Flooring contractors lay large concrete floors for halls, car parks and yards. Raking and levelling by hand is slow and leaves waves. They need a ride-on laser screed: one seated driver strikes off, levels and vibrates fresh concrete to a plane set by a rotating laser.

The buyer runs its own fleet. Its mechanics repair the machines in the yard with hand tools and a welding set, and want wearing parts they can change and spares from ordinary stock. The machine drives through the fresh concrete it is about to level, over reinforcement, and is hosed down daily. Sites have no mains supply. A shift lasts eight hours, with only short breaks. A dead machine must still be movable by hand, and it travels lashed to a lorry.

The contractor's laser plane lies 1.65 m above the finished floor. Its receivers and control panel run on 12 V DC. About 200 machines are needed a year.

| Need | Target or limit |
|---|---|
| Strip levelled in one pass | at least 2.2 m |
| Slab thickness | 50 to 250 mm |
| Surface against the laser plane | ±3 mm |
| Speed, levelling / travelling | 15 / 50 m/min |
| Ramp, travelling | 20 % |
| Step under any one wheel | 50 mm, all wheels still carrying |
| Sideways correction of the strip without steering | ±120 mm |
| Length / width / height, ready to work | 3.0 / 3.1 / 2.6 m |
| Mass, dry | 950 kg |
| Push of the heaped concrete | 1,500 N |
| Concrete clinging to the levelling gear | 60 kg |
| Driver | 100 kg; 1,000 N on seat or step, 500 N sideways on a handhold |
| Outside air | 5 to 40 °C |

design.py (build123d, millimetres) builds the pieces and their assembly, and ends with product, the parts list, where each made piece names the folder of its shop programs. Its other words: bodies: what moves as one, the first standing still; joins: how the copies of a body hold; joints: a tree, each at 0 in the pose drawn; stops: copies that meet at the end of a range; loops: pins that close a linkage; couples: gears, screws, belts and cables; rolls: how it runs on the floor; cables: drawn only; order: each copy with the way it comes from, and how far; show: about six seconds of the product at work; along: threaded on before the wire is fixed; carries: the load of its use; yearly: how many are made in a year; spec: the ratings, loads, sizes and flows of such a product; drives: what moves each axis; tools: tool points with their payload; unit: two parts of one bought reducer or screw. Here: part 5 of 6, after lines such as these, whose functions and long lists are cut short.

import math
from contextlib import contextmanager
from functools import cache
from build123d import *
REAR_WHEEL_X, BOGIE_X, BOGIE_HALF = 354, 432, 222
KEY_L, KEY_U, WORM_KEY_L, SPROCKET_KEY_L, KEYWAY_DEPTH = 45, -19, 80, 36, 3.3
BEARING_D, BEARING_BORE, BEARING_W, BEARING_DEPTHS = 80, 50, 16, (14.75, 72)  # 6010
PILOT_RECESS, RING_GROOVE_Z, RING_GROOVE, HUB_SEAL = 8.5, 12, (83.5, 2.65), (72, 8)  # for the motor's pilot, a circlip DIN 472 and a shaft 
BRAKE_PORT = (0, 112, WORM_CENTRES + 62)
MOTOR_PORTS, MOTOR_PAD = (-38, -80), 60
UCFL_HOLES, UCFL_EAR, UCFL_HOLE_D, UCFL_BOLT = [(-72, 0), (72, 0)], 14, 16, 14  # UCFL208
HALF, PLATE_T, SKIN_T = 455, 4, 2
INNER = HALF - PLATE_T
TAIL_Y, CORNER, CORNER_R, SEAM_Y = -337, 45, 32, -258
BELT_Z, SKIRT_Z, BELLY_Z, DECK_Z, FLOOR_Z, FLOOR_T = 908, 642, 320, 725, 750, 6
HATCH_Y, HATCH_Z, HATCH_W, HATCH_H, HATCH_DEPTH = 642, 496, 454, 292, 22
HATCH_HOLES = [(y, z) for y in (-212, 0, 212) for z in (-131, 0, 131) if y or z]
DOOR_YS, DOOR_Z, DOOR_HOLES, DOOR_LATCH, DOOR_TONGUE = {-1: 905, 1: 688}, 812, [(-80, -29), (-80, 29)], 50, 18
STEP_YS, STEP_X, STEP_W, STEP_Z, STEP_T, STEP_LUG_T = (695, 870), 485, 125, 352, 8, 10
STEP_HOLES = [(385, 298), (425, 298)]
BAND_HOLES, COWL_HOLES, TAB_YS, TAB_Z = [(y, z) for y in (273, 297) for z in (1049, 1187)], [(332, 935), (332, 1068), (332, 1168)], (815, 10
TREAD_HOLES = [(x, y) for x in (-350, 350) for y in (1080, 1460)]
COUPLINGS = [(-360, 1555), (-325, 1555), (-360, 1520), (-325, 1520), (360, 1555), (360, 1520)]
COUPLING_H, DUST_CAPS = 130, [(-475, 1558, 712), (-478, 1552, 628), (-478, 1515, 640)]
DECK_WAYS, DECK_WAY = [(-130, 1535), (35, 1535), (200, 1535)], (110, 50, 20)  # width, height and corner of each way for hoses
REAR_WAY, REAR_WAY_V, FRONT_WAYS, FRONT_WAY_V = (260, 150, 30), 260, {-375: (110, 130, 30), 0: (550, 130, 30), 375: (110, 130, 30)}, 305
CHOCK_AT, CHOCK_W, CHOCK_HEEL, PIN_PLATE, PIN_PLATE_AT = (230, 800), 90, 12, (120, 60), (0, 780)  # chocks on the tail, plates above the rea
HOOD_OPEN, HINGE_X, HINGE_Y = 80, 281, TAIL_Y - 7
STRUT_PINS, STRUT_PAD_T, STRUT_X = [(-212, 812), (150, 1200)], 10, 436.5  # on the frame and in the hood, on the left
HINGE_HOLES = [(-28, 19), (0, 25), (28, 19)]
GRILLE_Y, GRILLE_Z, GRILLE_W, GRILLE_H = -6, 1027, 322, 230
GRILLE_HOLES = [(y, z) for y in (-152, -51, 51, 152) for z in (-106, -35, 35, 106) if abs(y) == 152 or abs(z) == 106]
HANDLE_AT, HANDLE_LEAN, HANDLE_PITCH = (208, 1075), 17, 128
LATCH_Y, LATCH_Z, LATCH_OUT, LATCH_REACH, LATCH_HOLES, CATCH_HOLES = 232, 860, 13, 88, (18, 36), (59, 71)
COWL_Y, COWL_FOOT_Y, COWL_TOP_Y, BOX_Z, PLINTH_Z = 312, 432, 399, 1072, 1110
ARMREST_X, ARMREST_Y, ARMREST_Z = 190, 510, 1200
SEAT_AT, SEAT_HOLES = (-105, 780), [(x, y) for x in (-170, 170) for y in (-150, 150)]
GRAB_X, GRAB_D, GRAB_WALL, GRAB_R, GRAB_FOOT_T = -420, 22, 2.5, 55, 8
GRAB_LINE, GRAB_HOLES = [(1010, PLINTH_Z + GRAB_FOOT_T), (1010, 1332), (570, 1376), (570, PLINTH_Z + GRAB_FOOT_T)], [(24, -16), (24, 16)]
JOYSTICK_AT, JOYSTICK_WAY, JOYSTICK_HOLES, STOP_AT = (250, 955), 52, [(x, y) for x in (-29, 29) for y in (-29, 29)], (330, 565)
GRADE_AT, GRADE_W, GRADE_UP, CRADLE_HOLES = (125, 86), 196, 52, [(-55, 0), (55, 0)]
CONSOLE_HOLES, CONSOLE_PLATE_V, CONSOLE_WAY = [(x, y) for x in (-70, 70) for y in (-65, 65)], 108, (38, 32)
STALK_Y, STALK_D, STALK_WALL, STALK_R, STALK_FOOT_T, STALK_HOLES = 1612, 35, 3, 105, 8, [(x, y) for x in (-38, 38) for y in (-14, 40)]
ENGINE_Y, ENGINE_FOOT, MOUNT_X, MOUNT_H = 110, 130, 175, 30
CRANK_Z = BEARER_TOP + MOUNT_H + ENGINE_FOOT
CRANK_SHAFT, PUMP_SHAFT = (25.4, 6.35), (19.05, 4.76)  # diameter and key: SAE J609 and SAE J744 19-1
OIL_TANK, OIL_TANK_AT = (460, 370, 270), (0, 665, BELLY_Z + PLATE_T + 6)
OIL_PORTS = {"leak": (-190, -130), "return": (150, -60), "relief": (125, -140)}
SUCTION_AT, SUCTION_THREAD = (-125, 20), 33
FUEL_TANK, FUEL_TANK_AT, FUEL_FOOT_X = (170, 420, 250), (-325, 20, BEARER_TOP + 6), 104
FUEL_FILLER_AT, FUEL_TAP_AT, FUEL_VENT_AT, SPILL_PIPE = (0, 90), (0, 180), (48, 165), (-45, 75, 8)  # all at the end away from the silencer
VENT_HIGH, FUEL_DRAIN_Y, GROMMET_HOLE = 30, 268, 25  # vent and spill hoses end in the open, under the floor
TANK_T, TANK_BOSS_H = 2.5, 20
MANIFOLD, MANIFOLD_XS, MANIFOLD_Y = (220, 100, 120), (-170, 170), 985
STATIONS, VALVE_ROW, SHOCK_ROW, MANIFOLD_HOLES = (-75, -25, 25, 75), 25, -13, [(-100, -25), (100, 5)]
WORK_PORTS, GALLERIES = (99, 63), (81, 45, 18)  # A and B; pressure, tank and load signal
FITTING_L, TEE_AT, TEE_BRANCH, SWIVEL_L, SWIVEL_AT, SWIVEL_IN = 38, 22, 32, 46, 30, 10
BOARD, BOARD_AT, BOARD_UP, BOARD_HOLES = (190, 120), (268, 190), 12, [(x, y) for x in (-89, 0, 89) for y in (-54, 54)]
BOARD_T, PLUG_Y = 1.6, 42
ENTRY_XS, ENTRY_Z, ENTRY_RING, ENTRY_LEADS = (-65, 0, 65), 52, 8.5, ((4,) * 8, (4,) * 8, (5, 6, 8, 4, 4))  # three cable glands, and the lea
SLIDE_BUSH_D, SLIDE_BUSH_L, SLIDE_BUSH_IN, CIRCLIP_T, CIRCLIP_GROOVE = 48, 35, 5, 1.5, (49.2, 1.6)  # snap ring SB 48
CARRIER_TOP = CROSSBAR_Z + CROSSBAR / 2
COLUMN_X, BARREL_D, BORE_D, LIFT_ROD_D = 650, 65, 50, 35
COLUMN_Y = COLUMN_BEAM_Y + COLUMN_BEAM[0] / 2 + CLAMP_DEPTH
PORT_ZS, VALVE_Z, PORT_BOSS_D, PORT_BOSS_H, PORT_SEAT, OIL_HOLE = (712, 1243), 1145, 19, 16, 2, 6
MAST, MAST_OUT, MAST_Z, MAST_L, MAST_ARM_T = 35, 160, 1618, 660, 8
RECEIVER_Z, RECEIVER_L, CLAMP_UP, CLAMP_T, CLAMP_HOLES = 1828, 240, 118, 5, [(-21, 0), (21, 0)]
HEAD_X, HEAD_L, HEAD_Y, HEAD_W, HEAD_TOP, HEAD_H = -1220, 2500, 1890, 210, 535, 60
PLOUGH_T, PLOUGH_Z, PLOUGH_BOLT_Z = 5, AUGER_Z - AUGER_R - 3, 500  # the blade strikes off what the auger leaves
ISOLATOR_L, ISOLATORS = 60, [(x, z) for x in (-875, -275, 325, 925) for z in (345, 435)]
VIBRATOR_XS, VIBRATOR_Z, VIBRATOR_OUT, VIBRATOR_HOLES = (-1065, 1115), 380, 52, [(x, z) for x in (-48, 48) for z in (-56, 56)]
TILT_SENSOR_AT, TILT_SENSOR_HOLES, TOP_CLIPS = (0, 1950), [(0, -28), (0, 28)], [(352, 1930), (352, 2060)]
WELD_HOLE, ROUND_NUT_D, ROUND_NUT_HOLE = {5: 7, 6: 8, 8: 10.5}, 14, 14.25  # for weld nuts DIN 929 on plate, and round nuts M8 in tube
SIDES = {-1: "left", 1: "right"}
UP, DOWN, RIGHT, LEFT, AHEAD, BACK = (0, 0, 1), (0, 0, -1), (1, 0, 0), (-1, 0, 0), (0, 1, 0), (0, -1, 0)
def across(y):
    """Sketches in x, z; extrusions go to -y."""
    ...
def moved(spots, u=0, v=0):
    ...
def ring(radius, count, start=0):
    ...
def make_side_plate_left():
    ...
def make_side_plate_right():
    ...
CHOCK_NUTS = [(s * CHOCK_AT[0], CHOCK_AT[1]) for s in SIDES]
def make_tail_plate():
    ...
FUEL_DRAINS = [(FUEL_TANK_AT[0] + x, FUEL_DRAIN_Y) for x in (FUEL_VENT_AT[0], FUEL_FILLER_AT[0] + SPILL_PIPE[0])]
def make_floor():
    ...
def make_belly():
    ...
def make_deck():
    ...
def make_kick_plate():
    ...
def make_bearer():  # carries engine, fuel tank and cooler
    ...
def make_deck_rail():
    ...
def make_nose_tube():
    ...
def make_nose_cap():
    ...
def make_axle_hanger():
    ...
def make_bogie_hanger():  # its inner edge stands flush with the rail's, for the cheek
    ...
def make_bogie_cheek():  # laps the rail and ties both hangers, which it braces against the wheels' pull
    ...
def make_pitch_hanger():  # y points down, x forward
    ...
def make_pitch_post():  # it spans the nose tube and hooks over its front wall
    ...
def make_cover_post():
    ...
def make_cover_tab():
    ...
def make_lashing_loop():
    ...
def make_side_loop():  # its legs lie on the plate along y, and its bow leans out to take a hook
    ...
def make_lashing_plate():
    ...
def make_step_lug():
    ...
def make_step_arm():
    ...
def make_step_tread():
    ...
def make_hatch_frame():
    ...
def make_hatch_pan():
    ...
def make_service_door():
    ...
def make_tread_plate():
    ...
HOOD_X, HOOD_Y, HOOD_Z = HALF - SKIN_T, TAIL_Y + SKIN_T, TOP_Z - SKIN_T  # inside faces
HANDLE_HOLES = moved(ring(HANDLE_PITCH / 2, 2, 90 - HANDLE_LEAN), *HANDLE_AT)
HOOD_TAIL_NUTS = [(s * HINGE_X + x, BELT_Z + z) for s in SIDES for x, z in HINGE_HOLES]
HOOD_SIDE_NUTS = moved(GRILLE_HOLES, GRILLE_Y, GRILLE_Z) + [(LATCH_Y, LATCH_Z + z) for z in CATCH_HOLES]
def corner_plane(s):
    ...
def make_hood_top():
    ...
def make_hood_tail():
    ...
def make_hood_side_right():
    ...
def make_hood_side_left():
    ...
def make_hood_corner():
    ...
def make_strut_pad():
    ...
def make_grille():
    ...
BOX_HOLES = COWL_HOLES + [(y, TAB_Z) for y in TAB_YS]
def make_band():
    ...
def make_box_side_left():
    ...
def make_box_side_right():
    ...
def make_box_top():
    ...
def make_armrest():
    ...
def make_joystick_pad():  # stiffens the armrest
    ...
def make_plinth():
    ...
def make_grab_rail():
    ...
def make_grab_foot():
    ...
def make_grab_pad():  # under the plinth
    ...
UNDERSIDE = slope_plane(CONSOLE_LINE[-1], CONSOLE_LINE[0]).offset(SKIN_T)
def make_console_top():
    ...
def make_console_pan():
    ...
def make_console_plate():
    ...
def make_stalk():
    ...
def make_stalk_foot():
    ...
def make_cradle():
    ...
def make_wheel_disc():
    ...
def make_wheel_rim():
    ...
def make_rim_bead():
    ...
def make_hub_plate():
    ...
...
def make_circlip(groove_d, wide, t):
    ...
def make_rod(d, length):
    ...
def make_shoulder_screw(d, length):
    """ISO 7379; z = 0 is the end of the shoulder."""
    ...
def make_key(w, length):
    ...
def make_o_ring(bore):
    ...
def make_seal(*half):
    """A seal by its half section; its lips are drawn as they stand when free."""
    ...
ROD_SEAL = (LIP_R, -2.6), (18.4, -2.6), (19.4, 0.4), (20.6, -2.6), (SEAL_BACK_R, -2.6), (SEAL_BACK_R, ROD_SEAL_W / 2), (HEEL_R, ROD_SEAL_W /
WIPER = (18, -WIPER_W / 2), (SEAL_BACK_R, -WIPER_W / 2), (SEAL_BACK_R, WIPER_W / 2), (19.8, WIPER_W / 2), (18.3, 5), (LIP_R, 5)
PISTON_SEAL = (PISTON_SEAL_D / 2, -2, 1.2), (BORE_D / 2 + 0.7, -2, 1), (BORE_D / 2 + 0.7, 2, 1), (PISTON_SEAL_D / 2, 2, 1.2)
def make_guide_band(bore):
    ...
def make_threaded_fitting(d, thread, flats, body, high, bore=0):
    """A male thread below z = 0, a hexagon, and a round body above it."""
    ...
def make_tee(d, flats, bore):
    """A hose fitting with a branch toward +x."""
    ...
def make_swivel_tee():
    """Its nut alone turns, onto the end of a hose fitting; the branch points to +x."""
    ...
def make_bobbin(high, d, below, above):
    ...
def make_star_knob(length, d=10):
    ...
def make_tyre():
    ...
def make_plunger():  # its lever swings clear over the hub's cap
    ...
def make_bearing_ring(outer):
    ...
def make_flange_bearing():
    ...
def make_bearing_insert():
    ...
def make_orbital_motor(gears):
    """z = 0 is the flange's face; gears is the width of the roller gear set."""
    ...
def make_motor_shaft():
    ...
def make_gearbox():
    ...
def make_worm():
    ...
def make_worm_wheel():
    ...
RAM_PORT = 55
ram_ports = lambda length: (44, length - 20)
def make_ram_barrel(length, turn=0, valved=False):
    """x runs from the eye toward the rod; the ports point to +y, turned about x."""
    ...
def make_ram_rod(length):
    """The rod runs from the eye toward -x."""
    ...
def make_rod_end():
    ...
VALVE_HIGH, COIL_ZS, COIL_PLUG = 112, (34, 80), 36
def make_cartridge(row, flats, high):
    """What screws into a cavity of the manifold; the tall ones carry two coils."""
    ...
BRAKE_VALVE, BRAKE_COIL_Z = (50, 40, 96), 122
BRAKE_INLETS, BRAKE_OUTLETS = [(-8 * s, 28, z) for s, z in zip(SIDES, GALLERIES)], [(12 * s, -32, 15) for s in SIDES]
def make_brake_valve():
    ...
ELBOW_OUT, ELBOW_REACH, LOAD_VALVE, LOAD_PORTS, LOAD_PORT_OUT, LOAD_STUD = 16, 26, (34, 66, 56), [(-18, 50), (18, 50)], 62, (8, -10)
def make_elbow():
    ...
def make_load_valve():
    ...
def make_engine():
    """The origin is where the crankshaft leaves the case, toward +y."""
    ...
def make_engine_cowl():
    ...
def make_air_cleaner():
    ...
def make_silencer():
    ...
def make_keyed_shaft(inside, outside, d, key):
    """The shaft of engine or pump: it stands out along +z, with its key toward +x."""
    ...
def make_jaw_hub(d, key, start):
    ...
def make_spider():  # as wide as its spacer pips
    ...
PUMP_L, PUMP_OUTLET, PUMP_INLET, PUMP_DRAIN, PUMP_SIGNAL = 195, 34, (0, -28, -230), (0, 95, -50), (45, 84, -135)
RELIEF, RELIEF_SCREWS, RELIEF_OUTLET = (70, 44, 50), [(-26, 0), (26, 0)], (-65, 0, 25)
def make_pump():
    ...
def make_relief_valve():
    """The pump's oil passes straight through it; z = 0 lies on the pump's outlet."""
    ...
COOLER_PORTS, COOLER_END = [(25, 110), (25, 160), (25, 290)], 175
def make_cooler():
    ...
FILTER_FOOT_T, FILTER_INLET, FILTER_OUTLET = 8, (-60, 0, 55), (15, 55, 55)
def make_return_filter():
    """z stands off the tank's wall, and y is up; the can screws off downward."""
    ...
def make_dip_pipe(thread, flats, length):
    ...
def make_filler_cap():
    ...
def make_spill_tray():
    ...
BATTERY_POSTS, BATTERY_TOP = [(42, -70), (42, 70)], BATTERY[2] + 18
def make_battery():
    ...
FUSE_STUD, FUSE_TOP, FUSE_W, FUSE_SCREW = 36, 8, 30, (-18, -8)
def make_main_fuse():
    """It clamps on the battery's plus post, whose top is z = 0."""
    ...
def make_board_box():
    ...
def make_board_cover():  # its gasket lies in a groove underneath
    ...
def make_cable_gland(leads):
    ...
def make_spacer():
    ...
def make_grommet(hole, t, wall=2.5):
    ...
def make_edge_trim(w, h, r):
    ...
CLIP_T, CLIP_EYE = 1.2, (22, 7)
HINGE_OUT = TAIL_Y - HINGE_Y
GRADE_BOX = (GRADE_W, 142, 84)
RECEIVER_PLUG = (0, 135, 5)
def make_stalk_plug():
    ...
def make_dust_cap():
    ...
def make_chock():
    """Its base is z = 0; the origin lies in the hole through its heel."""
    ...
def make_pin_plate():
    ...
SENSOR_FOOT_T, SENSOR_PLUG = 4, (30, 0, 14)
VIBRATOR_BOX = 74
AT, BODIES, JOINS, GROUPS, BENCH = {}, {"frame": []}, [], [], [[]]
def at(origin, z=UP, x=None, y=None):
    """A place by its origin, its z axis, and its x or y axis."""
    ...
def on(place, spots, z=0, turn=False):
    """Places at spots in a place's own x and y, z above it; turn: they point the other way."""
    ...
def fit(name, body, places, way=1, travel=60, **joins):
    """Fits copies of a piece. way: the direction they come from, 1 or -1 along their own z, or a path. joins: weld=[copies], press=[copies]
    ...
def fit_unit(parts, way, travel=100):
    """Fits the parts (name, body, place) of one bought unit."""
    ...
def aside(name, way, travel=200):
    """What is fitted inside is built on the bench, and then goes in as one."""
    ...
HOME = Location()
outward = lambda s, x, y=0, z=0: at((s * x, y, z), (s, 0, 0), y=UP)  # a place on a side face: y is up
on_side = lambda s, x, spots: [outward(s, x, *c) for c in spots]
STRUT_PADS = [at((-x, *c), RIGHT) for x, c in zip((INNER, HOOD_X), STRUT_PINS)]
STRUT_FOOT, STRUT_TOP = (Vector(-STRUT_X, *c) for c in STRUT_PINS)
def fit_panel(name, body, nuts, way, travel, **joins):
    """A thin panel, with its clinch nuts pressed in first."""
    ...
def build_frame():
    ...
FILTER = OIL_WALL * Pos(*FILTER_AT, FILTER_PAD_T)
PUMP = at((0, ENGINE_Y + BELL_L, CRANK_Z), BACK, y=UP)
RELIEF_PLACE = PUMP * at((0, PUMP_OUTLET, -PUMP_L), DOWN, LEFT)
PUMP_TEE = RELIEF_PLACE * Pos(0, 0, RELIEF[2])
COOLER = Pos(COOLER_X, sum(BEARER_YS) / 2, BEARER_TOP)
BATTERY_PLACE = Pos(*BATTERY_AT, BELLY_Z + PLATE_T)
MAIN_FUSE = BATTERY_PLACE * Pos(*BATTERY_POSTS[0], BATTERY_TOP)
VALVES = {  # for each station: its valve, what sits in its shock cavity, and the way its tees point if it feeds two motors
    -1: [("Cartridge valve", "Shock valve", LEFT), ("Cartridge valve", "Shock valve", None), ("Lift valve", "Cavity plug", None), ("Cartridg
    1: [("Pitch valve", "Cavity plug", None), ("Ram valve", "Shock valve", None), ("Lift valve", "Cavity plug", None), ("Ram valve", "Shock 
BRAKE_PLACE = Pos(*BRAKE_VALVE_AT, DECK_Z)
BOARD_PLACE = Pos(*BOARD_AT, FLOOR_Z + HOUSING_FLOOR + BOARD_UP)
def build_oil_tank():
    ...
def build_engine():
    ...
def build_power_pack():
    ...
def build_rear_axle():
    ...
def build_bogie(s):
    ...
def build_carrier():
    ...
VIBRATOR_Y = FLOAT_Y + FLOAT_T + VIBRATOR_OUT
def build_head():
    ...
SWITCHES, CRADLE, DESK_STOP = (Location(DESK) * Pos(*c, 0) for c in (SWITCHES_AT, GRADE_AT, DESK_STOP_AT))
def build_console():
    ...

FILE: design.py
def build_covers():
    fit("Tread plate", "frame", Pos(0, 0, DECK_Z), travel=250)
    fit("Panel screw", "frame", on(HOME, TREAD_HOLES, DECK_Z + 3), travel=20)
    for s, name in SIDES.items():
        hatch, door = outward(s, HALF, HATCH_Y, HATCH_Z), outward(s, HALF, DOOR_YS[s], DOOR_Z)
        with aside(f"{name} hatch", (s, 0, 0), 60):
            fit("Hatch pan", "frame", hatch * Pos(0, 0, 3), weld=fit("Hatch frame", "frame", hatch))
        fit("Hatch bolt", "frame", on(hatch, HATCH_HOLES, 3), travel=30)
        with aside(f"{name} door", [(0, -7 * s, 0), (40 * s, 0, 0)]):
            fit("Service door", "frame", door)
            fit("Door latch", "frame", door * Pos(DOOR_LATCH, 0, SKIN_T), [(0, -s * DOOR_TONGUE / 2, 0), (20 * s, 0, 0)])
            fit("Small screw", "frame", on(door, [(DOOR_LATCH, -26), (DOOR_LATCH, 26)], 0, True), travel=15)
        fit("Panel screw", "frame", on(door, DOOR_HOLES, SKIN_T), travel=20)
        fit("Pin plate", "frame", outward(s, HALF, *PIN_PLATE_AT), travel=20, glue=[f"Side plate {name}-1"])
        with aside(f"{name} step", (s, 0, 0), 150):
            tread = fit("Step tread", "frame", at((s * (STEP_X + STEP_W / 2), sum(STEP_YS) / 2, STEP_Z), UP, (s, 0, 0)))
            fit("Step arm", "frame", [at((0, y, 0), UP, (s, 0, 0)) for y in STEP_YS], DOWN, weld=tread)
        fit("Step bolt", "frame", [at((s * x, y + k * STEP_T / 2, z), (0, k, 0)) for y, k in zip(STEP_YS, SIDES) for x, z in STEP_HOLES], travel=25)
    fit("Dust cap", "frame", [Pos(*c) for c in DUST_CAPS], LEFT, 50)
    chocks = [at((x, TAIL_Y, z), BACK, (-x, 0, 0)) for x, z in CHOCK_NUTS]
    fit("Chock", "frame", chocks)
    fit("Chock knob", "frame", [chock * Pos(0, 0, CHOCK_HEEL) for chock in chocks], travel=35)
    fit("Band", "frame", HOME, UP, 350)
    fit("Panel screw", "frame", [p for s in SIDES for p in on_side(s, HALF, BAND_HOLES)], travel=20)
    with aside("seat box", UP, 350):
        top = fit("Box top", "frame", HOME)
        walls = [fit(f"Box side {name}", "frame", HOME, (s, 0, 0), weld=top) for s, name in SIDES.items()]
        stick, stop = Pos(*JOYSTICK_AT, ARMREST_Z), Pos(*STOP_AT, ARMREST_Z)
        feet = [Pos(GRAB_X, y, PLINTH_Z) for y, _ in (GRAB_LINE[0], GRAB_LINE[-1])]
        with aside("armrest", UP, 150):
            fit("Joystick pad", "frame", stick * Pos(0, 0, -SKIN_T), DOWN, 140, weld=fit("Armrest", "frame", HOME, weld=top + walls[1]))
        with aside("plinth", UP, 300):
            plinth = fit("Plinth", "frame", HOME, weld=top)
            fit("Grab pad", "frame", [foot * Pos(0, 0, -3) for foot in feet], DOWN, weld=plinth)
            fit("Seat grommet", "frame", Pos(*SEAT_AT, PLINTH_Z - 3), travel=15, snap=plinth)
        with aside("grab rail", UP, 280):
            fit("Grab foot", "frame", feet, DOWN, weld=fit("Grab rail", "frame", Pos(GRAB_X, 0, 0)))
        fit("Grab screw", "frame", [p for foot in feet for p in on(foot, GRAB_HOLES, GRAB_FOOT_T)], travel=25)
        fit("Joystick", "frame", stick)
        fit("Leaf screw", "frame", on(stick, JOYSTICK_HOLES, 5), travel=15)
        fit("Stop button", "frame", stop)
        fit("Stop button nut", "frame", on(stop, [(0, 0)], -SKIN_T, True), travel=300)
        fit("Seat", "frame", Pos(*SEAT_AT, PLINTH_Z), travel=300)
        fit("Foot bolt", "frame", on(HOME, moved(SEAT_HOLES, *SEAT_AT), PLINTH_Z - 3, True), travel=25)
    fit("Panel screw", "frame", [p for s in SIDES for p in on_side(s, INNER + SKIN_T, BOX_HOLES)], travel=20)


def build_hood():
    latches = {s: outward(s, HALF, LATCH_Y, LATCH_Z) for s in SIDES}
    with aside("hood", [(0, 0, 15), (0, -18, 0), (0, 0, 450)]):
        top = fit("Hood top", "hood", HOME)
        tail = fit_panel("Hood tail", "hood", on(Location(across(HOOD_Y)), HOOD_TAIL_NUTS, 0, True), BACK, 60, weld=top)
        walls = {}
        for s, name in SIDES.items():
            walls[s] = fit_panel(f"Hood side {name}", "hood", [at((s * HOOD_X, *c), (-s, 0, 0)) for c in HOOD_SIDE_NUTS], (s, 0, 0), 60, weld=top + tail)
            corner = corner_plane(s)
            out = 1 if corner.z_dir.Z > 0 else -1
            place = Location(corner.offset(out * (SKIN_T / 2 + 0.2)))
            fit("Hood corner", "hood", place, out, weld=top + walls[s])
        fit("Strut pad", "hood", STRUT_PADS[1], weld=walls[-1])
        fit_unit([("Strut tube", "strut tube", at(STRUT_TOP, RIGHT, STRUT_FOOT - STRUT_TOP)), ("Strut rod", "strut rod", at(STRUT_FOOT, RIGHT, STRUT_TOP - STRUT_FOOT))], RIGHT, 30)
        fit("Shoulder screw", "hood", STRUT_PADS[1] * Pos(0, 0, STRUT_PAD_T), travel=25)
        for s in SIDES:
            grille = outward(s, HALF, GRILLE_Y, GRILLE_Z)
            fit("Grille", "hood", grille)
            fit("Cover screw", "hood", on(grille, GRILLE_HOLES, SKIN_T), travel=15)
            fit("Handle", "hood", at((s * HALF, *HANDLE_AT), (s, 0, 0), Vector(0, *HANDLE_HOLES[0]) - Vector(0, *HANDLE_AT)))
            fit("Panel screw", "hood", [place * Rot(180, 0, 0) for place in on_side(s, HOOD_X, HANDLE_HOLES)], travel=20)
            fit("Latch catch", "hood", latches[s])
            fit("Cover screw", "hood", on(latches[s], [(0, z) for z in CATCH_HOLES], 2.5), travel=15)
    fit("Shoulder screw", "frame", STRUT_PADS[0] * Pos(0, 0, STRUT_PAD_T), [(340, 0, 0), (0, 0, -850)])
    for s, name in SIDES.items():
        pin = Pos(s * HINGE_X, HINGE_Y, BELT_Z)
        fit_unit([("Hinge base", "frame", pin), ("Hinge leaf", "hood", pin)], BACK, 30)
        for screw, body, k in (("Leaf screw", "frame", -1), ("Cover screw", "hood", 1)):
            fit(screw, body, [pin * at((x, HINGE_OUT - 3, k * z), BACK) for x, z in HINGE_HOLES], travel=15)
        fit_unit([("Latch", "frame", latches[s]), ("Latch grip", "frame", latches[s]), ("Latch loop", f"{name} latch loop", latches[s])], (s, 0, 0), 30)
        fit("Leaf screw", "frame", on(latches[s], [(0, z) for z in LATCH_HOLES], 2.5), travel=25)


def build_all():
    build_frame()
    build_oil_tank()
    build_engine()
    build_power_pack()
    build_rear_axle()
    for s in SIDES:
        build_bogie(s)
    build_carrier()
    build_head()
    build_console()
    build_covers()
    build_hood()


build_all()
RAMS = {"Steering": (280, 280), "Pitch": (155, 140), "Shift": (435, 425)}  # barrel and rod, each from its eye


# ---------------------------------------------------------------- hoses and leads
HOSE, PIPE = "black rubber", "zinc steel"


def cable(d, *route, radius=None, finish=HOSE):
    """A run along corner points, with bends of 3.6 d or of radius, as far as there is room. A body's name holds for the points after it."""
    body, points = "frame", []
    for item in route:
        if isinstance(item, str):
            body = item
        else:
            points.append((body, Vector(item)))
    legs = [b - a for (_, a), (_, b) in zip(points, points[1:])]
    turns = [0, *(math.tan(math.radians(a.get_angle(b) / 2)) for a, b in zip(legs, legs[1:])), 0]
    fits = [leg.length / (a + b + 1e-9) for leg, a, b in zip(legs, turns, turns[1:])]
    through = [(*points[0], legs[0])]
    for k, (body, corner) in enumerate(points[1:-1]):
        back = turns[k + 1] * min(radius or 3.6 * d, *fits[k:k + 2])
        through += [(body, corner - legs[k].normalized() * back, legs[k]), (body, corner + legs[k + 1].normalized() * back, legs[k + 1])]
    through.append((*points[-1], legs[-1]))
    through = [a for a, b in zip(through, through[1:]) if (a[1] - b[1]).length > d or a is through[0]] + through[-1:]
    return {"d": d, "finish": finish, "through": [[body, [round(v, 1) for v in point], [round(v, 3) for v in way.normalized()]] for body, point, way in through]}


def spot(place, *local):
    return (place * Pos(*local)).position


def lead_out(place, local, way, length):
    """A port of a piece, and a point straight out from it."""
    return [spot(place, *local), spot(place, *(Vector(local) + Vector(way) * length))]


TANK_PORT_Z = OIL_TANK_AT[2] + OIL_TANK[2] + TANK_T + TANK_BOSS_H
WAY_Y, WAY_ZS = DECK_WAYS[0][1], (644, 674)  # the slots in the deck, and the two layers of hoses under it
SWING = 400  # the radius of the free hose loops


def gallery(s, k, out, end=1):
    """Toward the outer (end = 1) or inner end of a manifold's pressure (k = 0), tank or signal gallery."""
    return lead_out(Pos(s * MANIFOLD_XS[1], MANIFOLD_Y, DECK_Z), (s * end * (MANIFOLD[0] / 2 + FITTING_L), VALVE_ROW, GALLERIES[k]), (s * end, 0, 0), out)[::-1]


def supply_hoses():
    suction, drain, back, relief = moved([SUCTION_AT, *OIL_PORTS.values()], *OIL_TANK_AT[:2])
    cooler = lambda k, out: lead_out(COOLER, (COOLER_PORTS[k][0], COOLER_END, COOLER_PORTS[k][1]), AHEAD, out)
    inlet, leak, feed_z = lead_out(PUMP, PUMP_INLET, DOWN, 60), lead_out(PUMP, PUMP_DRAIN, AHEAD, 50), CRANK_Z + PUMP_OUTLET
    row_y, (_, tank_z, signal_z), pipe_z = MANIFOLD_Y + VALVE_ROW, (DECK_Z + z for z in GALLERIES), TANK_PORT_Z + 45
    filtered = lead_out(FILTER, FILTER_OUTLET, AHEAD, 125)
    runs = [
        cable(35, *inlet, (*suction, inlet[0].Z), (*suction, pipe_z)),
        cable(12, *leak, (drain[0], leak[1].Y, leak[1].Z), (drain[0], 400, 960), (*drain, 900), (*drain, pipe_z)),
        cable(16, *lead_out(RELIEF_PLACE, RELIEF_OUTLET, LEFT, 60), (*relief, 850), (*relief, pipe_z)),
        cable(20, *lead_out(PUMP_TEE, (TEE_BRANCH, 0, TEE_AT), RIGHT, 358), (-390, row_y, feed_z), *gallery(-1, 0, 72)),
        cable(16, *lead_out(PUMP_TEE, (0, 0, FITTING_L), UP, 70), (390, 660, feed_z), (390, row_y, feed_z), *gallery(1, 0, 72)),
        cable(16, *cooler(0, 255), (415, 560, tank_z), *gallery(1, 1, 97)),
        cable(20, *cooler(1, 330), (300, 500, 1030), (-300, 500, 1030), (-420, 700, tank_z), *gallery(-1, 1, 102)),
        cable(22, *cooler(2, 115), (410, 400, 1060), (410, 400, 800), *lead_out(FILTER, FILTER_INLET, LEFT, 85)[::-1]),
        cable(22, *filtered, (*back, filtered[1].Z), (*back, pipe_z)),
    ]
    for k, s in enumerate(SIDES):
        signal = lead_out(PUMP, (s * PUMP_SIGNAL[0], *PUMP_SIGNAL[1:]), (s, 0, 0), 308)
        runs.append(cable(9, *signal, (signal[1].X, 780, signal[1].Z), (signal[1].X, 810, signal_z), *gallery(s, 2, 35)))
        runs.append(cable(9, *gallery(s, k, 30, -1)[::-1], spot(BRAKE_PLACE, *BRAKE_INLETS[k])))
    return runs


def fuel_hoses():
    top = Pos(*FUEL_TANK_AT) * Pos(0, 0, FUEL_TANK[2] + TANK_T)
    vent, spill = lead_out(top, (*FUEL_VENT_AT, TANK_BOSS_H + VENT_HIGH), UP, 32), spot(top * Pos(*FUEL_FILLER_AT), *SPILL_PIPE)
    return [
        cable(10, *lead_out(top, (*FUEL_TAP_AT, TANK_BOSS_H + 45), UP, 52), (0, 120, 1145), (0, 30, 1145)),
        cable(8, *vent, (*FUEL_DRAINS[0], vent[1].Z), (*FUEL_DRAINS[0], FLOOR_Z - 60)),
        cable(8, spill, (*FUEL_DRAINS[1], spill.Z), (*FUEL_DRAINS[1], FLOOR_Z - 60)),
    ]


def work_port(station, k, back):
    """Stations count from the left; k is 0 for the upper port."""
    tee = SWIVEL_L - SWIVEL_IN if (VALVES[-1] + VALVES[1])[station][2] else 0
    return lead_out(Pos(MANIFOLD_XS[station // 4] + STATIONS[station % 4], MANIFOLD_Y, DECK_Z), (0, -MANIFOLD[1] / 2 - FITTING_L - tee, WORK_PORTS[k]), BACK, back)


def under_deck(station, k, lane):
    """From a work port, down through the belly's front wall, into a lane between the inner wheels."""
    port, bend = work_port(station, k, 82 - 32 * k)
    return [port, bend, (bend.X, bend.Y, WAY_ZS[k]), (bend.X, 975, WAY_ZS[k]), (lane, 1060, WAY_ZS[k])]


def motor_port(name, copy, k, out):
    return lead_out(AT[f"{name} motor"][copy], (0, MOTOR_PAD + FITTING_L, MOTOR_PORTS[k]), AHEAD, out)[::-1]


def ram_port(name, k, way, out):
    return lead_out(AT[f"{name} cylinder"][0], Vector(ram_ports(RAMS[name][0])[k], 0, 0) + Vector(way) * RAM_PORT, way, out)[::-1]


def tee_branch(copy, out):
    return lead_out(AT["Tee"][copy], (TEE_BRANCH, 0, SWIVEL_AT), RIGHT, out)


def wheel_hoses():
    runs = []
    for k, (s, name) in enumerate(SIDES.items()):
        low, x = 640 - 30 * k, 395 - 25 * k
        left, right = tee_branch(k, x - 277), tee_branch(2 + k, 148 - 28 * k)
        runs.append(cable(12, *left, (-x, left[0].Y, low), (-x, 990, low), "left bogie", *motor_port("Front", 0, k, 85)))
        runs.append(cable(12, *work_port(0, k, 85 - 20 * k), (-245, 776 + 20 * k, 690 + 20 * k), (x, 776 + 20 * k, 690 + 20 * k), (x, 990, low), "right bogie", *motor_port("Front", 1, k, 85)))
        for copy, (e, knuckle) in enumerate(SIDES.items()):
            lane, port = e * (85 - 28 * k), work_port(3, k, 70) if e < 0 else right
            runs.append(cable(12, *port, (lane, 720, 655), (lane, 450, 655), (lane, 370, 570), (lane, 290, 570), f"{knuckle} knuckle", *motor_port("Rear", copy, k, 170), radius=70))
        runs.append(cable(12, *work_port(7, k, 70), (-s * 25, 760, 690), (-s * 25, 460, 690), (-s * 25, 380, 600), (-s * 25, 290, 600), "steering barrel", *ram_port("Steering", k, AHEAD, 130), radius=70))
        outlet, brake = lead_out(BRAKE_PLACE, BRAKE_OUTLETS[k], BACK, 35), lead_out(AT["Gearbox"][k], BRAKE_PORT, UP, 75)
        runs.append(cable(9, *outlet, (s * 340, outlet[1].Y, outlet[1].Z), (s * 340, outlet[1].Y, 660), (s * 340, 1000, 660), (s * 340, 1470, 625), f"{name} bogie", (s * BOGIE_X, 1470, 590), *brake[::-1]))
    return runs


def head_hoses():
    runs = []
    for k in (0, 1):
        for d, station, lane, (x, y) in ((14, 1, -110, COUPLINGS[k]), (12, 2, -80, COUPLINGS[2 + k]), (12, 6, 110, COUPLINGS[4 + k])):
            runs.append(cable(d, *under_deck(station, k, lane), (lane, y, 625 + 24 * k), (x, y, 625 + 24 * k), (x, y, DECK_Z - 28)))
        x, port = 240 - 20 * k, ram_port("Pitch", 1 - k, UP, 75 - 20 * k)
        runs.append(cable(12, *under_deck(4, k, 80), (80, 1440, WAY_ZS[k]), (x, WAY_Y, WAY_ZS[k]), (x, WAY_Y, 800), "pitch barrel", port[0] - Vector(0, 0, 130), *port, radius=70))
        x, port = -150 + 25 * k, ram_port("Shift", k, UP, 50)
        runs.append(cable(12, *under_deck(5, k, -45), (-45, 1440, WAY_ZS[k] - 70), (x, WAY_Y, WAY_ZS[k] - 70), (x, WAY_Y, 860), "shift barrel", (x + 20 * k, 1720, 1030), *port, radius=60))
        coupling = lambda n, z: [(*COUPLINGS[n], DECK_Z + COUPLING_H), (*COUPLINGS[n], z)]
        runs.append(cable(17, *coupling(k, 1190 + 20 * k), (-560, 1620, 1290 + 18 * k), (-700, 1800, 1230 + 18 * k), "head", (-850, 2200, 1205 + 20 * k), (-1020 - 25 * k, 2230 + 10 * k, 930), *motor_port("Auger", 0, 1 - k, 120), radius=SWING))
        for copy, n in ((0, 2 + k), (1, 4 + k)):
            valve = lead_out(AT["Load valve"][copy], (LOAD_PORT_OUT, *LOAD_PORTS[k if copy else 1 - k]), RIGHT, 130)
            runs.append(cable(13, *coupling(n, 1200 + 25 * k), "carriage", *valve[::-1], radius=SWING / 2))
    for (x, y), cap, out in zip((COUPLINGS[0], COUPLINGS[0], COUPLINGS[2]), DUST_CAPS, (0, 22, 0)):
        runs.append(cable(3, (x - 10, y, 812), (cap[0] - out, y, 800), (cap[0] - out, cap[1], cap[2] + 36), (*cap[:2], cap[2] + 14), (*cap[:2], cap[2] - 14), radius=60, finish="#d2301e plastic"))
    for s in SIDES:
        x = s * (COLUMN_X + BARREL_D / 2 + PORT_BOSS_H + ELBOW_OUT)
        for e, z in zip(SIDES, PORT_ZS):
            runs.append(cable(8, "carriage", (x, COLUMN_Y, VALVE_Z + e * LOAD_VALVE[1] / 2), (x, COLUMN_Y, z - e * ELBOW_REACH), finish=PIPE))
    return runs


def board_lead(entry, k, *route):
    """Lead k of a cable gland: up from its plug on the driver board, out through the gland, and on along a route."""
    u, v = ring(ENTRY_RING, len(ENTRY_LEADS[entry]))[k]
    x, y, z = BOARD_AT[0] + ENTRY_XS[entry] + u, BOARD_AT[1] + PLUG_Y - v, FLOOR_Z + ENTRY_Z + v
    return cable(ENTRY_LEADS[entry][k], (x, y, BOARD_PLACE.position.Z + BOARD_T), (x, y, z), (x, 335, z), *route)


STALK_PITCH = 8.5
STALK_LEADS = [(u * STALK_PITCH, v * STALK_PITCH) for v in (-1, 0, 1) for u in (-1, 0, 1)] + [(14, 0)]  # their places in the console's grommet


def stalk_run(k):
    """From the console's inside down along the stalk, through the deck; lead k of ten."""
    u, v = STALK_LEADS[k]
    hole = lambda out: UNDERSIDE.from_local_coords((CONSOLE_WAY[0] + u, CONSOLE_PLATE_V - CONSOLE_WAY[1] + v, out))
    x = CONSOLE_WAY[0] + u
    return [hole(-42), hole(52 + v), (x, STALK_Y - 18 - v, 1165 - v), (x, STALK_Y - 18 - v, 900), (x, WAY_Y - v, 790), (x, WAY_Y - v, 600 - v)]


def down_to_head(aside):
    """From under the nose, in a loop that stays above the head beam, onto its top; aside: from the clips' line."""
    x, z = TOP_CLIPS[0][0] - CLIP_EYE[0] + aside, HEAD_TOP + CLIP_EYE[1]
    return [(60 + aside, 1680, 615), (160 + aside, 1700, 545), (300 + aside, 1720, 545), (x - 50, 1790, 700), "head", (x, 1845, 690), (x, 1850, z)]


def leads():
    runs = []
    for m, x0 in enumerate(MANIFOLD_XS):
        for k, (u, z) in enumerate((u, z) for u in STATIONS for z in COIL_ZS):
            x, top = x0 + u, DECK_Z + MANIFOLD[2] + z
            runs.append(board_lead(m, k, (255 + 5 * k, 440, 850 + 15 * m), (255 + 5 * k, 780, 870 + 20 * m), (x, 900, top), (x, MANIFOLD_Y + VALVE_ROW - COIL_PLUG, top)))
    panel = lambda k: lead_out(SWITCHES, (9 * k, 0, -25), DOWN, 42)
    grade = lambda u, v: lead_out(CRADLE, (u, v, GRADE_UP - GRADE_BOX[2] / 2), DOWN, 62)
    aft = lambda k: [(10 * k - 20, 1400, 605), (10 * k - 20, 880, 605), (10 * k - 20, 830, 735)]  # from under the deck into the belly
    stick, stop = lead_out(Pos(*JOYSTICK_AT, ARMREST_Z), (0, 0, -55), DOWN, 110), lead_out(Pos(*STOP_AT, ARMREST_Z), (0, 0, -45), DOWN, 120)
    plus, minus = lead_out(MAIN_FUSE, (0, 0, FUSE_TOP), UP, 282), lead_out(BATTERY_PLACE, (*BATTERY_POSTS[1], BATTERY_TOP), UP, 290)
    fused, earthed = spot(MAIN_FUSE, 0, FUSE_STUD, FUSE_TOP), minus[0] + Vector(8, 0, 0)
    runs += [
        cable(10, *plus, (165, 440, 825), (165, 250, 900), (165, 0, 900)),  # starter
        cable(10, *minus, (-115, 400, 860), (-115, ENGINE_Y, 860)),  # engine earth
        cable(8, *panel(0), *stalk_run(0), *aft(0), (fused.X, 760, 735), (fused.X, fused.Y, 660), fused),  # supply
        cable(6, *panel(-2), *stalk_run(9), *aft(6), (earthed.X, earthed.Y, 750), earthed),  # the panel's earth
        cable(8, *panel(1), *stalk_run(1), *aft(1), (100, 620, 925), (100, ENGINE_Y, 1000)),  # ignition, start and charge
        cable(6, *panel(2), *stalk_run(2), *aft(2), (290, 500, 1035), (290, 200, 1035), spot(COOLER, -55, 150, 170), spot(COOLER, -55, 45, 170)),  # fan
        cable(6, *panel(3), *stalk_run(3), *aft(3), (STOP_AT[0], 660, 930), *stop[::-1]),  # stop loops
        cable(6, *panel(6), *lead_out(DESK_STOP, (0, 0, -45), DOWN, 22)[::-1]),
        cable(5, (*SEAT_AT, PLINTH_Z + 12), (*SEAT_AT, 1020), (300, 620, 1020), stop[0] - Vector(6, 0, 60), stop[0] - Vector(6, 0, 0)),  # seat switch
        board_lead(2, 2, (240, 520, 815), *aft(4)[::-1], *stalk_run(4)[::-1], *panel(4)[::-1]),  # valve rail, logic supply, relay coil and data line
        board_lead(2, 1, (250, 470, 805), (minus[0].X, minus[0].Y, 805), minus[0]),  # the board's earth
        board_lead(2, 0, (340, 520, 880), *stick[::-1]),
        board_lead(2, 4, (245, 440, 850), (245, 780, 870), *lead_out(BRAKE_PLACE, (0, -COIL_PLUG, BRAKE_COIL_Z), BACK, 60)[::-1]),
        board_lead(2, 3, (260, 520, 790), *aft(5)[::-1], (10, 1500, 590), *down_to_head(-12), *lead_out(AT["Tilt sensor"][0], SENSOR_PLUG, RIGHT, 250)[::-1]),
        cable(5, *grade(0, 7), *lead_out(SWITCHES, (55, 25, -25), DOWN, 28)[::-1]),
        cable(5, *panel(5), *stalk_run(5), (30, 1700, 560), "carriage", (30, 1900, 660), (30, 1996, 720), (30, 1996, CARRIER_TOP + 16), radius=60),  # lamp
    ]
    for k, (s, name) in enumerate(SIDES.items()):
        x, y = s * COLUMN_X, COLUMN_Y + MAST_OUT + RECEIVER_PLUG[1] - 8
        foot, top = (s * 625, 2125, 1030), (x, y - 10, 1660)
        runs += [cable(8, *grade(s * 4.5, -3), *stalk_run(6 + 2 * k), (s * 70, 1720, 570), "carriage", (s * 90, 1900, 680), (s * 250, 2000, 780), (s * 560, 2010, 780), (s * 620, 2085, 890), foot, radius=45),
                 cable(17, "carriage", foot, f"{name} lift rod", top),
                 cable(8, f"{name} lift rod", top, (x, y, 1700), (x, y, RECEIVER_Z + 1), radius=45)]
    over = down_to_head(0)[-1]
    clipped = HEAD_FRONT + PLOUGH_T + CLIP_EYE[1], PLOUGH_BOLT_Z - CLIP_EYE[0]
    return runs + [cable(7, *panel(-1), *stalk_run(7), *down_to_head(0), (over[0], 2140, over[2]), (over[0] + s * 25, 2140, 495), (over[0] + s * 110, *clipped), (x - s * 130, *clipped), (x, VIBRATOR_Y, 540), (x, VIBRATOR_Y, VIBRATOR_Z + VIBRATOR_BOX - 10), radius=70)
                   for s, x in zip(SIDES, VIBRATOR_XS)]


CABLES = supply_hoses() + fuel_hoses() + wheel_hoses() + head_hoses() + leads()


def copies(places, piece):
    return [place * piece for place in places]

if __name__ == "__main__":
    assembly = Compound(children=[
        *copies(AT["Side plate left"], make_side_plate_left()),  # Side plate left
        *copies(AT["Side plate right"], make_side_plate_right()),  # Side plate right
        *copies(AT["Tail plate"], make_tail_plate()),  # Tail plate
        *copies(AT["Floor"], make_floor()),  # Floor
        *copies(AT["Belly"], make_belly()),  # Belly
        *copies(AT["Deck"], make_deck()),  # Deck
        *copies(AT["Kick plate"], make_kick_plate()),  # Kick plate
        *copies(AT["Bearer"], make_bearer()),  # Bearer
        *copies(AT["Deck rail"], make_deck_rail()),  # Deck rail
        *copies(AT["Nose tube"], make_nose_tube()),  # Nose tube
        *copies(AT["Nose cap"], make_nose_cap()),  # Nose cap
        *copies(AT["Cover post"], make_cover_post()),  # Cover post
        *copies(AT["Cover tab"], make_cover_tab()),  # Cover tab
        *copies(AT["Lashing loop"], make_lashing_loop()),  # Lashing loop
        *copies(AT["Side loop"], make_side_loop()),  # Side loop
        *copies(AT["Lashing plate"], make_lashing_plate()),  # Lashing plate
        *copies(AT["Step lug"], make_step_lug()),  # Step lug
        *copies(AT["Step arm"], make_step_arm()),  # Step arm
        *copies(AT["Step tread"], make_step_tread()),  # Step tread
        *copies(AT["Hatch frame"], make_hatch_frame()),  # Hatch frame
        *copies(AT["Hatch pan"], make_hatch_pan()),  # Hatch pan
        *copies(AT["Service door"], make_service_door()),  # Service door
        *copies(AT["Band"], make_band()),  # Band
        *copies(AT["Grab rail"], make_grab_rail()),  # Grab rail
        *copies(AT["Grab foot"], make_grab_foot()),  # Grab foot
        *copies(AT["Grab pad"], make_grab_pad()),  # Grab pad
        *copies(AT["Joystick pad"], make_joystick_pad()),  # Joystick pad
        *copies(AT["Console plate"], make_console_plate()),  # Console plate
        *copies(AT["Stalk"], make_stalk()),  # Stalk
        *copies(AT["Stalk foot"], make_stalk_foot()),  # Stalk foot
        *copies(AT["Cradle"], make_cradle()),  # Cradle
        *copies(AT["Axle beam"], make_axle_beam()),  # Axle beam
        *copies(AT["Axle pad"], make_axle_pad()),  # Axle pad
        *copies(AT["Yoke top"], make_yoke_top()),  # Yoke top
        *copies(AT["Yoke leg"], make_yoke_leg()),  # Yoke leg
        *copies(AT["Oil tank shell"], make_oil_tank_shell()),  # Oil tank shell
        *copies(AT["Oil tank lid"], make_oil_tank_lid()),  # Oil tank lid
        *copies(AT["Oil tank foot"], make_oil_tank_foot()),  # Oil tank foot
        *copies(AT["Fuel tank shell"], make_fuel_tank_shell()),  # Fuel tank shell
        *copies(AT["Fuel tank lid"], make_fuel_tank_lid()),  # Fuel tank lid
        *copies(AT["Fuel tank foot"], make_fuel_tank_foot()),  # Fuel tank foot
        *copies(AT["Tank boss"], make_tank_boss()),  # Tank boss
        *copies(AT["Suction boss"], make_suction_boss()),  # Suction boss
        *copies(AT["Filler neck"], make_filler_neck()),  # Filler neck
        *copies(AT["Filler pipe"], make_filler_pipe()),  # Filler pipe
        *copies(AT["Tank ring"], make_tank_ring()),  # Tank ring
        *copies(AT["Tank gasket"], make_tank_gasket()),  # Tank gasket
        *copies(AT["Tank cover"], make_tank_cover()),  # Tank cover
        *copies(AT["Filter pad"], make_filter_pad()),  # Filter pad
        *copies(AT["Shield pad"], make_shield_pad()),  # Shield pad
        *copies(AT["Heat shield"], make_heat_shield()),  # Heat shield
        *copies(AT["Cooler duct"], make_cooler_duct()),  # Cooler duct
        *copies(AT["Battery frame"], make_battery_frame()),  # Battery frame
        *copies(AT["Battery bar"], make_battery_bar()),  # Battery bar
        *copies(AT["Crossbar"], make_crossbar()),  # Crossbar
        *copies(AT["Column beam"], make_column_beam()),  # Column beam
        *copies(AT["Column beam cap"], make_column_beam_cap()),  # Column beam cap
        *copies(AT["Crush tube"], make_crush_tube()),  # Crush tube
        *copies(AT["Strut pad"], make_strut_pad()),  # Strut pad
        *copies(AT["Mast"], make_mast()),  # Mast
        *copies(AT["Mast brace"], make_mast_brace()),  # Mast brace
        *copies(AT["Case cover"], make_case_cover()),  # Case cover
        *copies(AT["Case rear wall"], make_case_rear_wall()),  # Case rear wall
        *copies(AT["Case front wall"], make_case_front_wall()),  # Case front wall
        *copies(AT["Case gasket"], make_case_gasket()),  # Case gasket
        *copies(AT["Foot plate"], make_foot_plate()),  # Foot plate
        *copies(AT["Axle hanger"], make_axle_hanger()),  # Axle hanger
        *copies(AT["Bogie hanger"], make_bogie_hanger()),  # Bogie hanger
        *copies(AT["Bogie cheek"], make_bogie_cheek()),  # Bogie cheek
        *copies(AT["Pitch hanger"], make_pitch_hanger()),  # Pitch hanger
        *copies(AT["Pitch post"], make_pitch_post()),  # Pitch post
        *copies(AT["Pivot boss"], make_pivot_boss()),  # Pivot boss
        *copies(AT["Kingpin boss"], make_kingpin_boss()),  # Kingpin boss
        *copies(AT["Eye stud"], make_eye_stud()),  # Eye stud
        *copies(AT["Steering lug"], make_steering_lug()),  # Steering lug
        *copies(AT["Steering arm"], make_steering_arm()),  # Steering arm
        *copies(AT["Kingpin"], make_kingpin()),  # Kingpin
        *copies(AT["Knuckle"], make_knuckle()),  # Knuckle
        *copies(AT["Bearing spacer"], make_bearing_spacer()),  # Bearing spacer
        *copies(AT["Crossbar flange"], make_crossbar_flange()),  # Crossbar flange
        *copies(AT["End plate"], make_end_plate()),  # End plate
        *copies(AT["Pitch lever"], make_pitch_lever()),  # Pitch lever
        *copies(AT["Shift lug"], make_shift_lug()),  # Shift lug
        *copies(AT["Sleeve cheek"], make_sleeve_cheek()),  # Sleeve cheek
        *copies(AT["Slide sleeve"], make_slide_sleeve()),  # Slide sleeve
        *copies(AT["Barrel"], make_barrel()),  # Barrel
        *copies(AT["Column clamp"], make_column_clamp()),  # Column clamp
        *copies(AT["Rod support"], make_rod_support()),  # Rod support
        *copies(AT["Port boss"], make_port_boss()),  # Port boss
        *copies(AT["Foot lug"], make_foot_lug()),  # Foot lug
        *copies(AT["Slotted lug"], make_slotted_lug()),  # Slotted lug
        *copies(AT["Mast arm"], make_mast_arm()),  # Mast arm
        *copies(AT["Auger tube"], make_auger_tube()),  # Auger tube
        *copies(AT["Auger flight"], make_auger_flight()),  # Auger flight
        *copies(AT["Drive stub"], make_drive_stub()),  # Drive stub
        *copies(AT["Idle stub"], make_idle_stub()),  # Idle stub
        *copies(AT["Wheel disc"], make_wheel_disc()),  # Wheel disc
        *copies(AT["Hub plate"], make_hub_plate()),  # Hub plate
        *copies(AT["Hub boss"], make_hub_boss()),  # Hub boss
        *copies(AT["Plunger boss"], make_plunger_boss()),  # Plunger boss
        *copies(AT["Wheel rim"], make_wheel_rim()),  # Wheel rim
        *copies(AT["Rim bead"], make_rim_bead()),  # Rim bead
        *copies(AT["Drive flange"], make_drive_flange()),  # Drive flange
        *copies(AT["End cap"], make_end_cap()),  # End cap
        *copies(AT["Hood top"], make_hood_top()),  # Hood top
        *copies(AT["Hood tail"], make_hood_tail()),  # Hood tail
        *copies(AT["Hood side left"], make_hood_side_left()),  # Hood side left
        *copies(AT["Hood side right"], make_hood_side_right()),  # Hood side right
        *copies(AT["Hood corner"], make_hood_corner()),  # Hood corner
        *copies(AT["Grille"], make_grille()),  # Grille
        *copies(AT["Box side left"], make_box_side_left()),  # Box side left
        *copies(AT["Box side right"], make_box_side_right()),  # Box side right
        *copies(AT["Box top"], make_box_top()),  # Box top
        *copies(AT["Armrest"], make_armrest()),  # Armrest
        *copies(AT["Plinth"], make_plinth()),  # Plinth
        *copies(AT["Console top"], make_console_top()),  # Console top
        *copies(AT["Console pan"], make_console_pan()),  # Console pan
        *copies(AT["Head beam"], make_head_beam()),  # Head beam
        *copies(AT["Head end"], make_head_end()),  # Head end
        *copies(AT["Case plate"], make_case_plate()),  # Case plate
        *copies(AT["Jack plate"], make_jack_plate()),  # Jack plate
        *copies(AT["Bearing hanger"], make_bearing_hanger()),  # Bearing hanger
        *copies(AT["Lower stop tube"], make_lower_stop_tube()),  # Lower stop tube
        *copies(AT["Upper stop tube"], make_upper_stop_tube()),  # Upper stop tube
        *copies(AT["Pin keeper"], make_pin_keeper()),  # Pin keeper
        *copies(AT["Clamp bar"], make_clamp_bar()),  # Clamp bar
        *copies(AT["Tie rod"], make_tie_rod()),  # Tie rod
        *copies(AT["Case post"], make_case_post()),  # Case post
        *copies(AT["Front shaft"], make_front_shaft()),  # Front shaft
        *copies(AT["Stub axle"], make_stub_axle()),  # Stub axle
        *copies(AT["Pivot pin"], make_pivot_pin()),  # Pivot pin
        *copies(AT["Guide rod"], make_guide_rod()),  # Guide rod
        *copies(AT["Lower rod"], make_lower_rod()),  # Lower rod
        *copies(AT["Upper rod"], make_upper_rod()),  # Upper rod
        *copies(AT["Gland"], make_gland()),  # Gland
        *copies(AT["Piston"], make_piston()),  # Piston
        *copies(AT["Pivot bush"], make_pivot_bush()),  # Pivot bush
        *copies(AT["Kingpin bush"], make_kingpin_bush()),  # Kingpin bush
        *copies(AT["Slide bush"], make_slide_bush()),  # Slide bush
        *copies(AT["Bell housing"], make_bell_housing()),  # Bell housing
        *copies(AT["Manifold"], make_manifold()),  # Manifold
        *copies(AT["Tread plate"], make_tread_plate()),  # Tread plate
        *copies(AT["Vibrating beam"], make_vibrating_beam()),  # Vibrating beam
        *copies(AT["Plough"], make_plough()),  # Plough
        *copies(AT["Driver board"], make_driver_board()),  # Driver board
        *copies(AT["Wheel bolt"], make_hex_bolt(10, 30)),  # Wheel bolt
        *copies(AT["Wheel nut"], make_lock_nut(10)),  # Wheel nut
        *copies(AT["Cap screw"], make_countersunk_screw()),  # Cap screw
        *copies(AT["Keeper bolt"], make_hex_bolt(8, 20)),  # Keeper bolt
        *copies(AT["Eye bolt"], make_hex_bolt(8, 16)),  # Eye bolt
        *copies(AT["Foot bolt"], make_hex_bolt(8, 16)),  # Foot bolt
        *copies(AT["Tank bolt"], make_hex_bolt(8, 16)),  # Tank bolt
        *copies(AT["Vibrator bolt"], make_hex_bolt(8, 35)),  # Vibrator bolt
        *copies(AT["Motor screw"], make_cap_screw(12, 35)),  # Motor screw
        *copies(AT["Auger motor screw"], make_cap_screw(12, 40)),  # Auger motor screw
        *copies(AT["Pump screw"], make_cap_screw(10, 30)),  # Pump screw
        *copies(AT["Relief screw"], make_cap_screw(8, 65)),  # Relief screw
        *copies(AT["Clamp screw"], make_cap_screw(5, 70)),  # Clamp screw
        *copies(AT["Arm screw"], make_cap_screw(10, 35)),  # Arm screw
        *copies(AT["Jack screw"], make_cap_screw(12, 70)),  # Jack screw
        *copies(AT["Bearing bolt"], make_hex_bolt(UCFL_BOLT, 30)),  # Bearing bolt
        *copies(AT["Auger bearing bolt"], make_hex_bolt(UCFL_BOLT, 45)),  # Auger bearing bolt
        *copies(AT["End plate bolt"], make_hex_bolt(12, 25)),  # End plate bolt
        *copies(AT["Hanger bolt"], make_hex_bolt(10, 40)),  # Hanger bolt
        *copies(AT["Flange bolt"], make_hex_bolt(10, 30)),  # Flange bolt
        *copies(AT["Gearbox bolt"], make_hex_bolt(10, 25)),  # Gearbox bolt
        *copies(AT["Head bolt"], make_hex_bolt(10, 25)),  # Head bolt
        *copies(AT["Plough bolt"], make_hex_bolt(10, 25)),  # Plough bolt
        *copies(AT["Step bolt"], make_hex_bolt(10, 20)),  # Step bolt
        *copies(AT["Column bolt"], make_hex_bolt(10, 160)),  # Column bolt
        *copies(AT["Guide bolt"], make_hex_bolt(16, 40)),  # Guide bolt
        *copies(AT["Guide washer"], make_ring(17, 30, 3)),  # Guide washer
        *copies(AT["Pin washer"], make_ring(13, 24, 2.5)),  # Pin washer
        *copies(AT["Grab screw"], make_button_screw(8, 20)),  # Grab screw
        *copies(AT["Shield screw"], make_button_screw(8, 10)),  # Shield screw
        *copies(AT["Post bolt"], make_hex_bolt(6, 20)),  # Post bolt
        *copies(AT["Sensor bolt"], make_hex_bolt(6, 16)),  # Sensor bolt
        *copies(AT["Hatch bolt"], make_hex_bolt(6, 12)),  # Hatch bolt
        *copies(AT["Panel screw"], make_button_screw(6, 12)),  # Panel screw
        *copies(AT["Cover screw"], make_button_screw(5, 8)),  # Cover screw
        *copies(AT["Leaf screw"], make_button_screw(5, 12)),  # Leaf screw
        *copies(AT["Small screw"], make_button_screw(4, 8)),  # Small screw
        *copies(AT["Clinch nut"], make_clinch_nut()),  # Clinch nut
        *copies(AT["Set screw"], make_rod(8, 10)),  # Set screw
        *copies(AT["Insert screw"], make_rod(8, 8)),  # Insert screw
        *copies(AT["Battery rod"], make_rod(6, 240)),  # Battery rod
        *copies(AT["Piston stud"], make_rod(16, 100)),  # Piston stud
        *copies(AT["Foot pin"], make_shoulder_screw(16, 60)),  # Foot pin
        *copies(AT["Weld nut M5"], make_weld_nut(5)),  # Weld nut M5
        *copies(AT["Weld nut M6"], make_weld_nut(6)),  # Weld nut M6
        *copies(AT["Weld nut M8"], make_weld_nut(8)),  # Weld nut M8
        *copies(AT["Round nut"], make_ring(8, ROUND_NUT_D, 12)),  # Round nut
        *copies(AT["Circlip"], make_circlip(CIRCLIP_GROOVE[0], 2.3, CIRCLIP_T)),  # Circlip
        *copies(AT["Bearing circlip"], make_circlip(RING_GROOVE[0], 6, 2.5)),  # Bearing circlip
        *copies(AT["Lock nut M14"], make_lock_nut(UCFL_BOLT)),  # Lock nut M14
        *copies(AT["Lock nut M12"], make_lock_nut(12)),  # Lock nut M12
        *copies(AT["Lock nut M10"], make_lock_nut(10)),  # Lock nut M10
        *copies(AT["Lock nut M8"], make_lock_nut(8)),  # Lock nut M8
        *copies(AT["Battery nut"], make_lock_nut(6)),  # Battery nut
        *copies(AT["Sensor nut"], make_lock_nut(6)),  # Sensor nut
        *copies(AT["Lamp nut"], make_thin_nut(8, 13, 4)),  # Lamp nut
        *copies(AT["Jack nut"], make_thin_nut(12, 18, 6)),  # Jack nut
        *copies(AT["Valve nut"], make_thin_nut(12, 18, 6)),  # Valve nut
        *copies(AT["Rod end nut"], make_thin_nut(16, 24, 8)),  # Rod end nut
        *copies(AT["Coupling nut"], make_thin_nut(16, 24, 8)),  # Coupling nut
        *copies(AT["Stop button nut"], make_thin_nut(22, 28, 6)),  # Stop button nut
        *copies(AT["Eye washer"], make_ring(8.4, 24, 2)),  # Eye washer
        *copies(AT["Wheel key"], make_key(10, KEY_L)),  # Wheel key
        *copies(AT["Sprocket key"], make_key(10, SPROCKET_KEY_L)),  # Sprocket key
        *copies(AT["Worm wheel key"], make_key(12, WORM_KEY_L)),  # Worm wheel key
        *copies(AT["Piston seal"], make_seal(*PISTON_SEAL)),  # Piston seal
        *copies(AT["Rod seal"], make_seal(*ROD_SEAL)),  # Rod seal
        *copies(AT["Wiper"], make_seal(*WIPER)),  # Wiper
        *copies(AT["Hub seal"], make_ring(BEARING_BORE + 0.02, HUB_SEAL[0] + 0.2, HUB_SEAL[1])),  # Hub seal
        *copies(AT["Gland seal"], make_o_ring(44.5)),  # Gland seal
        *copies(AT["Rod band"], make_guide_band(ROD_BAND_D - 2 * GUIDE_BAND_T)),  # Rod band
        *copies(AT["Piston band"], make_guide_band(PISTON_BAND_D)),  # Piston band
        *copies(AT["Stud seal"], make_o_ring(17)),  # Stud seal
        *copies(AT["Grease nipple"], make_threaded_fitting(6, 5, 7, 6, 11)),  # Grease nipple
        *copies(AT["Tyre"], make_tyre()),  # Tyre
        *copies(AT["Drive plunger"], make_plunger()),  # Drive plunger
        *copies(AT["Bearing inner ring"], make_bearing_ring(False)),  # Bearing inner ring
        *copies(AT["Bearing outer ring"], make_bearing_ring(True)),  # Bearing outer ring
        *copies(AT["Flange bearing"], make_flange_bearing()),  # Flange bearing
        *copies(AT["Bearing insert"], make_bearing_insert()),  # Bearing insert
        *copies(AT["Rear motor"], make_orbital_motor(55)),  # Rear motor
        *copies(AT["Rear motor shaft"], make_motor_shaft()),  # Rear motor shaft
        *copies(AT["Front motor"], make_orbital_motor(20)),  # Front motor
        *copies(AT["Front motor shaft"], make_motor_shaft()),  # Front motor shaft
        *copies(AT["Auger motor"], make_orbital_motor(40)),  # Auger motor
        *copies(AT["Auger motor shaft"], make_motor_shaft()),  # Auger motor shaft
        *copies(AT["Gearbox"], make_gearbox()),  # Gearbox
        *copies(AT["Worm"], make_worm()),  # Worm
        *copies(AT["Worm wheel"], make_worm_wheel()),  # Worm wheel
        *copies(AT["Rod end"], make_rod_end()),  # Rod end
        *copies(AT["Steering cylinder"], make_ram_barrel(RAMS["Steering"][0])),  # Steering cylinder
        *copies(AT["Steering rod"], make_ram_rod(RAMS["Steering"][1])),  # Steering rod
        *copies(AT["Pitch cylinder"], make_ram_barrel(RAMS["Pitch"][0], 90, True)),  # Pitch cylinder
        *copies(AT["Pitch rod"], make_ram_rod(RAMS["Pitch"][1])),  # Pitch rod
        *copies(AT["Shift cylinder"], make_ram_barrel(RAMS["Shift"][0], 90)),  # Shift cylinder
        *copies(AT["Shift rod"], make_ram_rod(RAMS["Shift"][1])),  # Shift rod
        *copies(AT["Cartridge valve"], make_cartridge(VALVE_ROW, 27, VALVE_HIGH)),  # Cartridge valve
        *copies(AT["Ram valve"], make_cartridge(VALVE_ROW, 27, VALVE_HIGH)),  # Ram valve
        *copies(AT["Lift valve"], make_cartridge(VALVE_ROW, 27, VALVE_HIGH)),  # Lift valve
        *copies(AT["Pitch valve"], make_cartridge(VALVE_ROW, 27, VALVE_HIGH)),  # Pitch valve
        *copies(AT["Shock valve"], make_cartridge(SHOCK_ROW, 24, 22)),  # Shock valve
        *copies(AT["Cavity plug"], make_cartridge(SHOCK_ROW, 24, 8)),  # Cavity plug
        *copies(AT["Brake valve"], make_brake_valve()),  # Brake valve
        *copies(AT["Hose fitting"], make_threaded_fitting(14, 11, 19, 16, FITTING_L, 7)),  # Hose fitting
        *copies(AT["Tee adapter"], make_threaded_fitting(14, 11, 19, 16, FITTING_L, 7)),  # Tee adapter
        *copies(AT["Large fitting"], make_threaded_fitting(18, 11, 24, 21, FITTING_L, 11)),  # Large fitting
        *copies(AT["Tee"], make_swivel_tee()),  # Tee
        *copies(AT["Large tee"], make_tee(18, 24, 11)),  # Large tee
        *copies(AT["Gallery plug"], make_threaded_fitting(18, 11, 17, 23, 4)),  # Gallery plug
        *copies(AT["Signal plug"], make_threaded_fitting(14, 11, 13, 19, 3)),  # Signal plug
        *copies(AT["Deck coupling"], make_threaded_fitting(16, 28, 22, 20, COUPLING_H, 8)),  # Deck coupling
        *copies(AT["Port elbow"], make_elbow()),  # Port elbow
        *copies(AT["Load valve"], make_load_valve()),  # Load valve
        *copies(AT["Engine"], make_engine()),  # Engine
        *copies(AT["Engine cowl"], make_engine_cowl()),  # Engine cowl
        *copies(AT["Air cleaner"], make_air_cleaner()),  # Air cleaner
        *copies(AT["Silencer"], make_silencer()),  # Silencer
        *copies(AT["Crankshaft"], make_keyed_shaft(250, 55, *CRANK_SHAFT)),  # Crankshaft
        *copies(AT["Pump"], make_pump()),  # Pump
        *copies(AT["Pump shaft"], make_keyed_shaft(170, 43, *PUMP_SHAFT)),  # Pump shaft
        *copies(AT["Pump coupling"], make_jaw_hub(*CRANK_SHAFT, 0)),  # Pump coupling
        *copies(AT["Coupling spider"], make_spider()),  # Coupling spider
        *copies(AT["Pump hub"], make_jaw_hub(*PUMP_SHAFT, 45)),  # Pump hub
        *copies(AT["Relief valve"], make_relief_valve()),  # Relief valve
        *copies(AT["Engine mount"], make_bobbin(MOUNT_H, 8, 12, 23)),  # Engine mount
        *copies(AT["Isolator"], make_bobbin(ISOLATOR_L, 10, 20, 23)),  # Isolator
        *copies(AT["Oil cooler"], make_cooler()),  # Oil cooler
        *copies(AT["Return filter"], make_return_filter()),  # Return filter
        *copies(AT["Suction pipe"], make_dip_pipe(SUCTION_THREAD, 41, 255)),  # Suction pipe
        *copies(AT["Dip pipe"], make_dip_pipe(22, 27, 240)),  # Dip pipe
        *copies(AT["Breather"], make_filler_cap()),  # Breather
        *copies(AT["Fuel cap"], make_filler_cap()),  # Fuel cap
        *copies(AT["Drain plug"], make_threaded_fitting(22, 14, 19, 27, 4)),  # Drain plug
        *copies(AT["Sight glass"], make_threaded_fitting(22, 10, 27, 20, 9)),  # Sight glass
        *copies(AT["Vent valve"], make_threaded_fitting(22, 14, 27, 10, VENT_HIGH)),  # Vent valve
        *copies(AT["Spill tray"], make_spill_tray()),  # Spill tray
        *copies(AT["Battery"], make_battery()),  # Battery
        *copies(AT["Main fuse"], make_main_fuse()),  # Main fuse
        *copies(AT["Terminal screw"], make_hex_bolt(6, 25)),  # Terminal screw
        *copies(AT["Board spacer"], make_spacer()),  # Board spacer
        *copies(AT["Board box"], make_board_box()),  # Board box
        *copies(AT["Board cover"], make_board_cover()),  # Board cover
        *copies(AT["Coil gland"], make_cable_gland(ENTRY_LEADS[0])),  # Coil gland
        *copies(AT["Supply gland"], make_cable_gland(ENTRY_LEADS[2])),  # Supply gland
        *copies(AT["Console grommet"], make_grommet(40, 5)),  # Console grommet
        *copies(AT["Stalk plug"], make_stalk_plug()),  # Stalk plug
        *copies(AT["Dust cap"], make_dust_cap()),  # Dust cap
        *copies(AT["Chock"], make_chock()),  # Chock
        *copies(AT["Chock knob"], make_star_knob(25, 8)),  # Chock knob
        *copies(AT["Pin plate"], make_pin_plate()),  # Pin plate
        *copies(AT["Edge trim 110 x 50"], make_edge_trim(*DECK_WAY)),  # Edge trim 110 x 50
        *copies(AT["Edge trim 260 x 150"], make_edge_trim(*REAR_WAY)),  # Edge trim 260 x 150
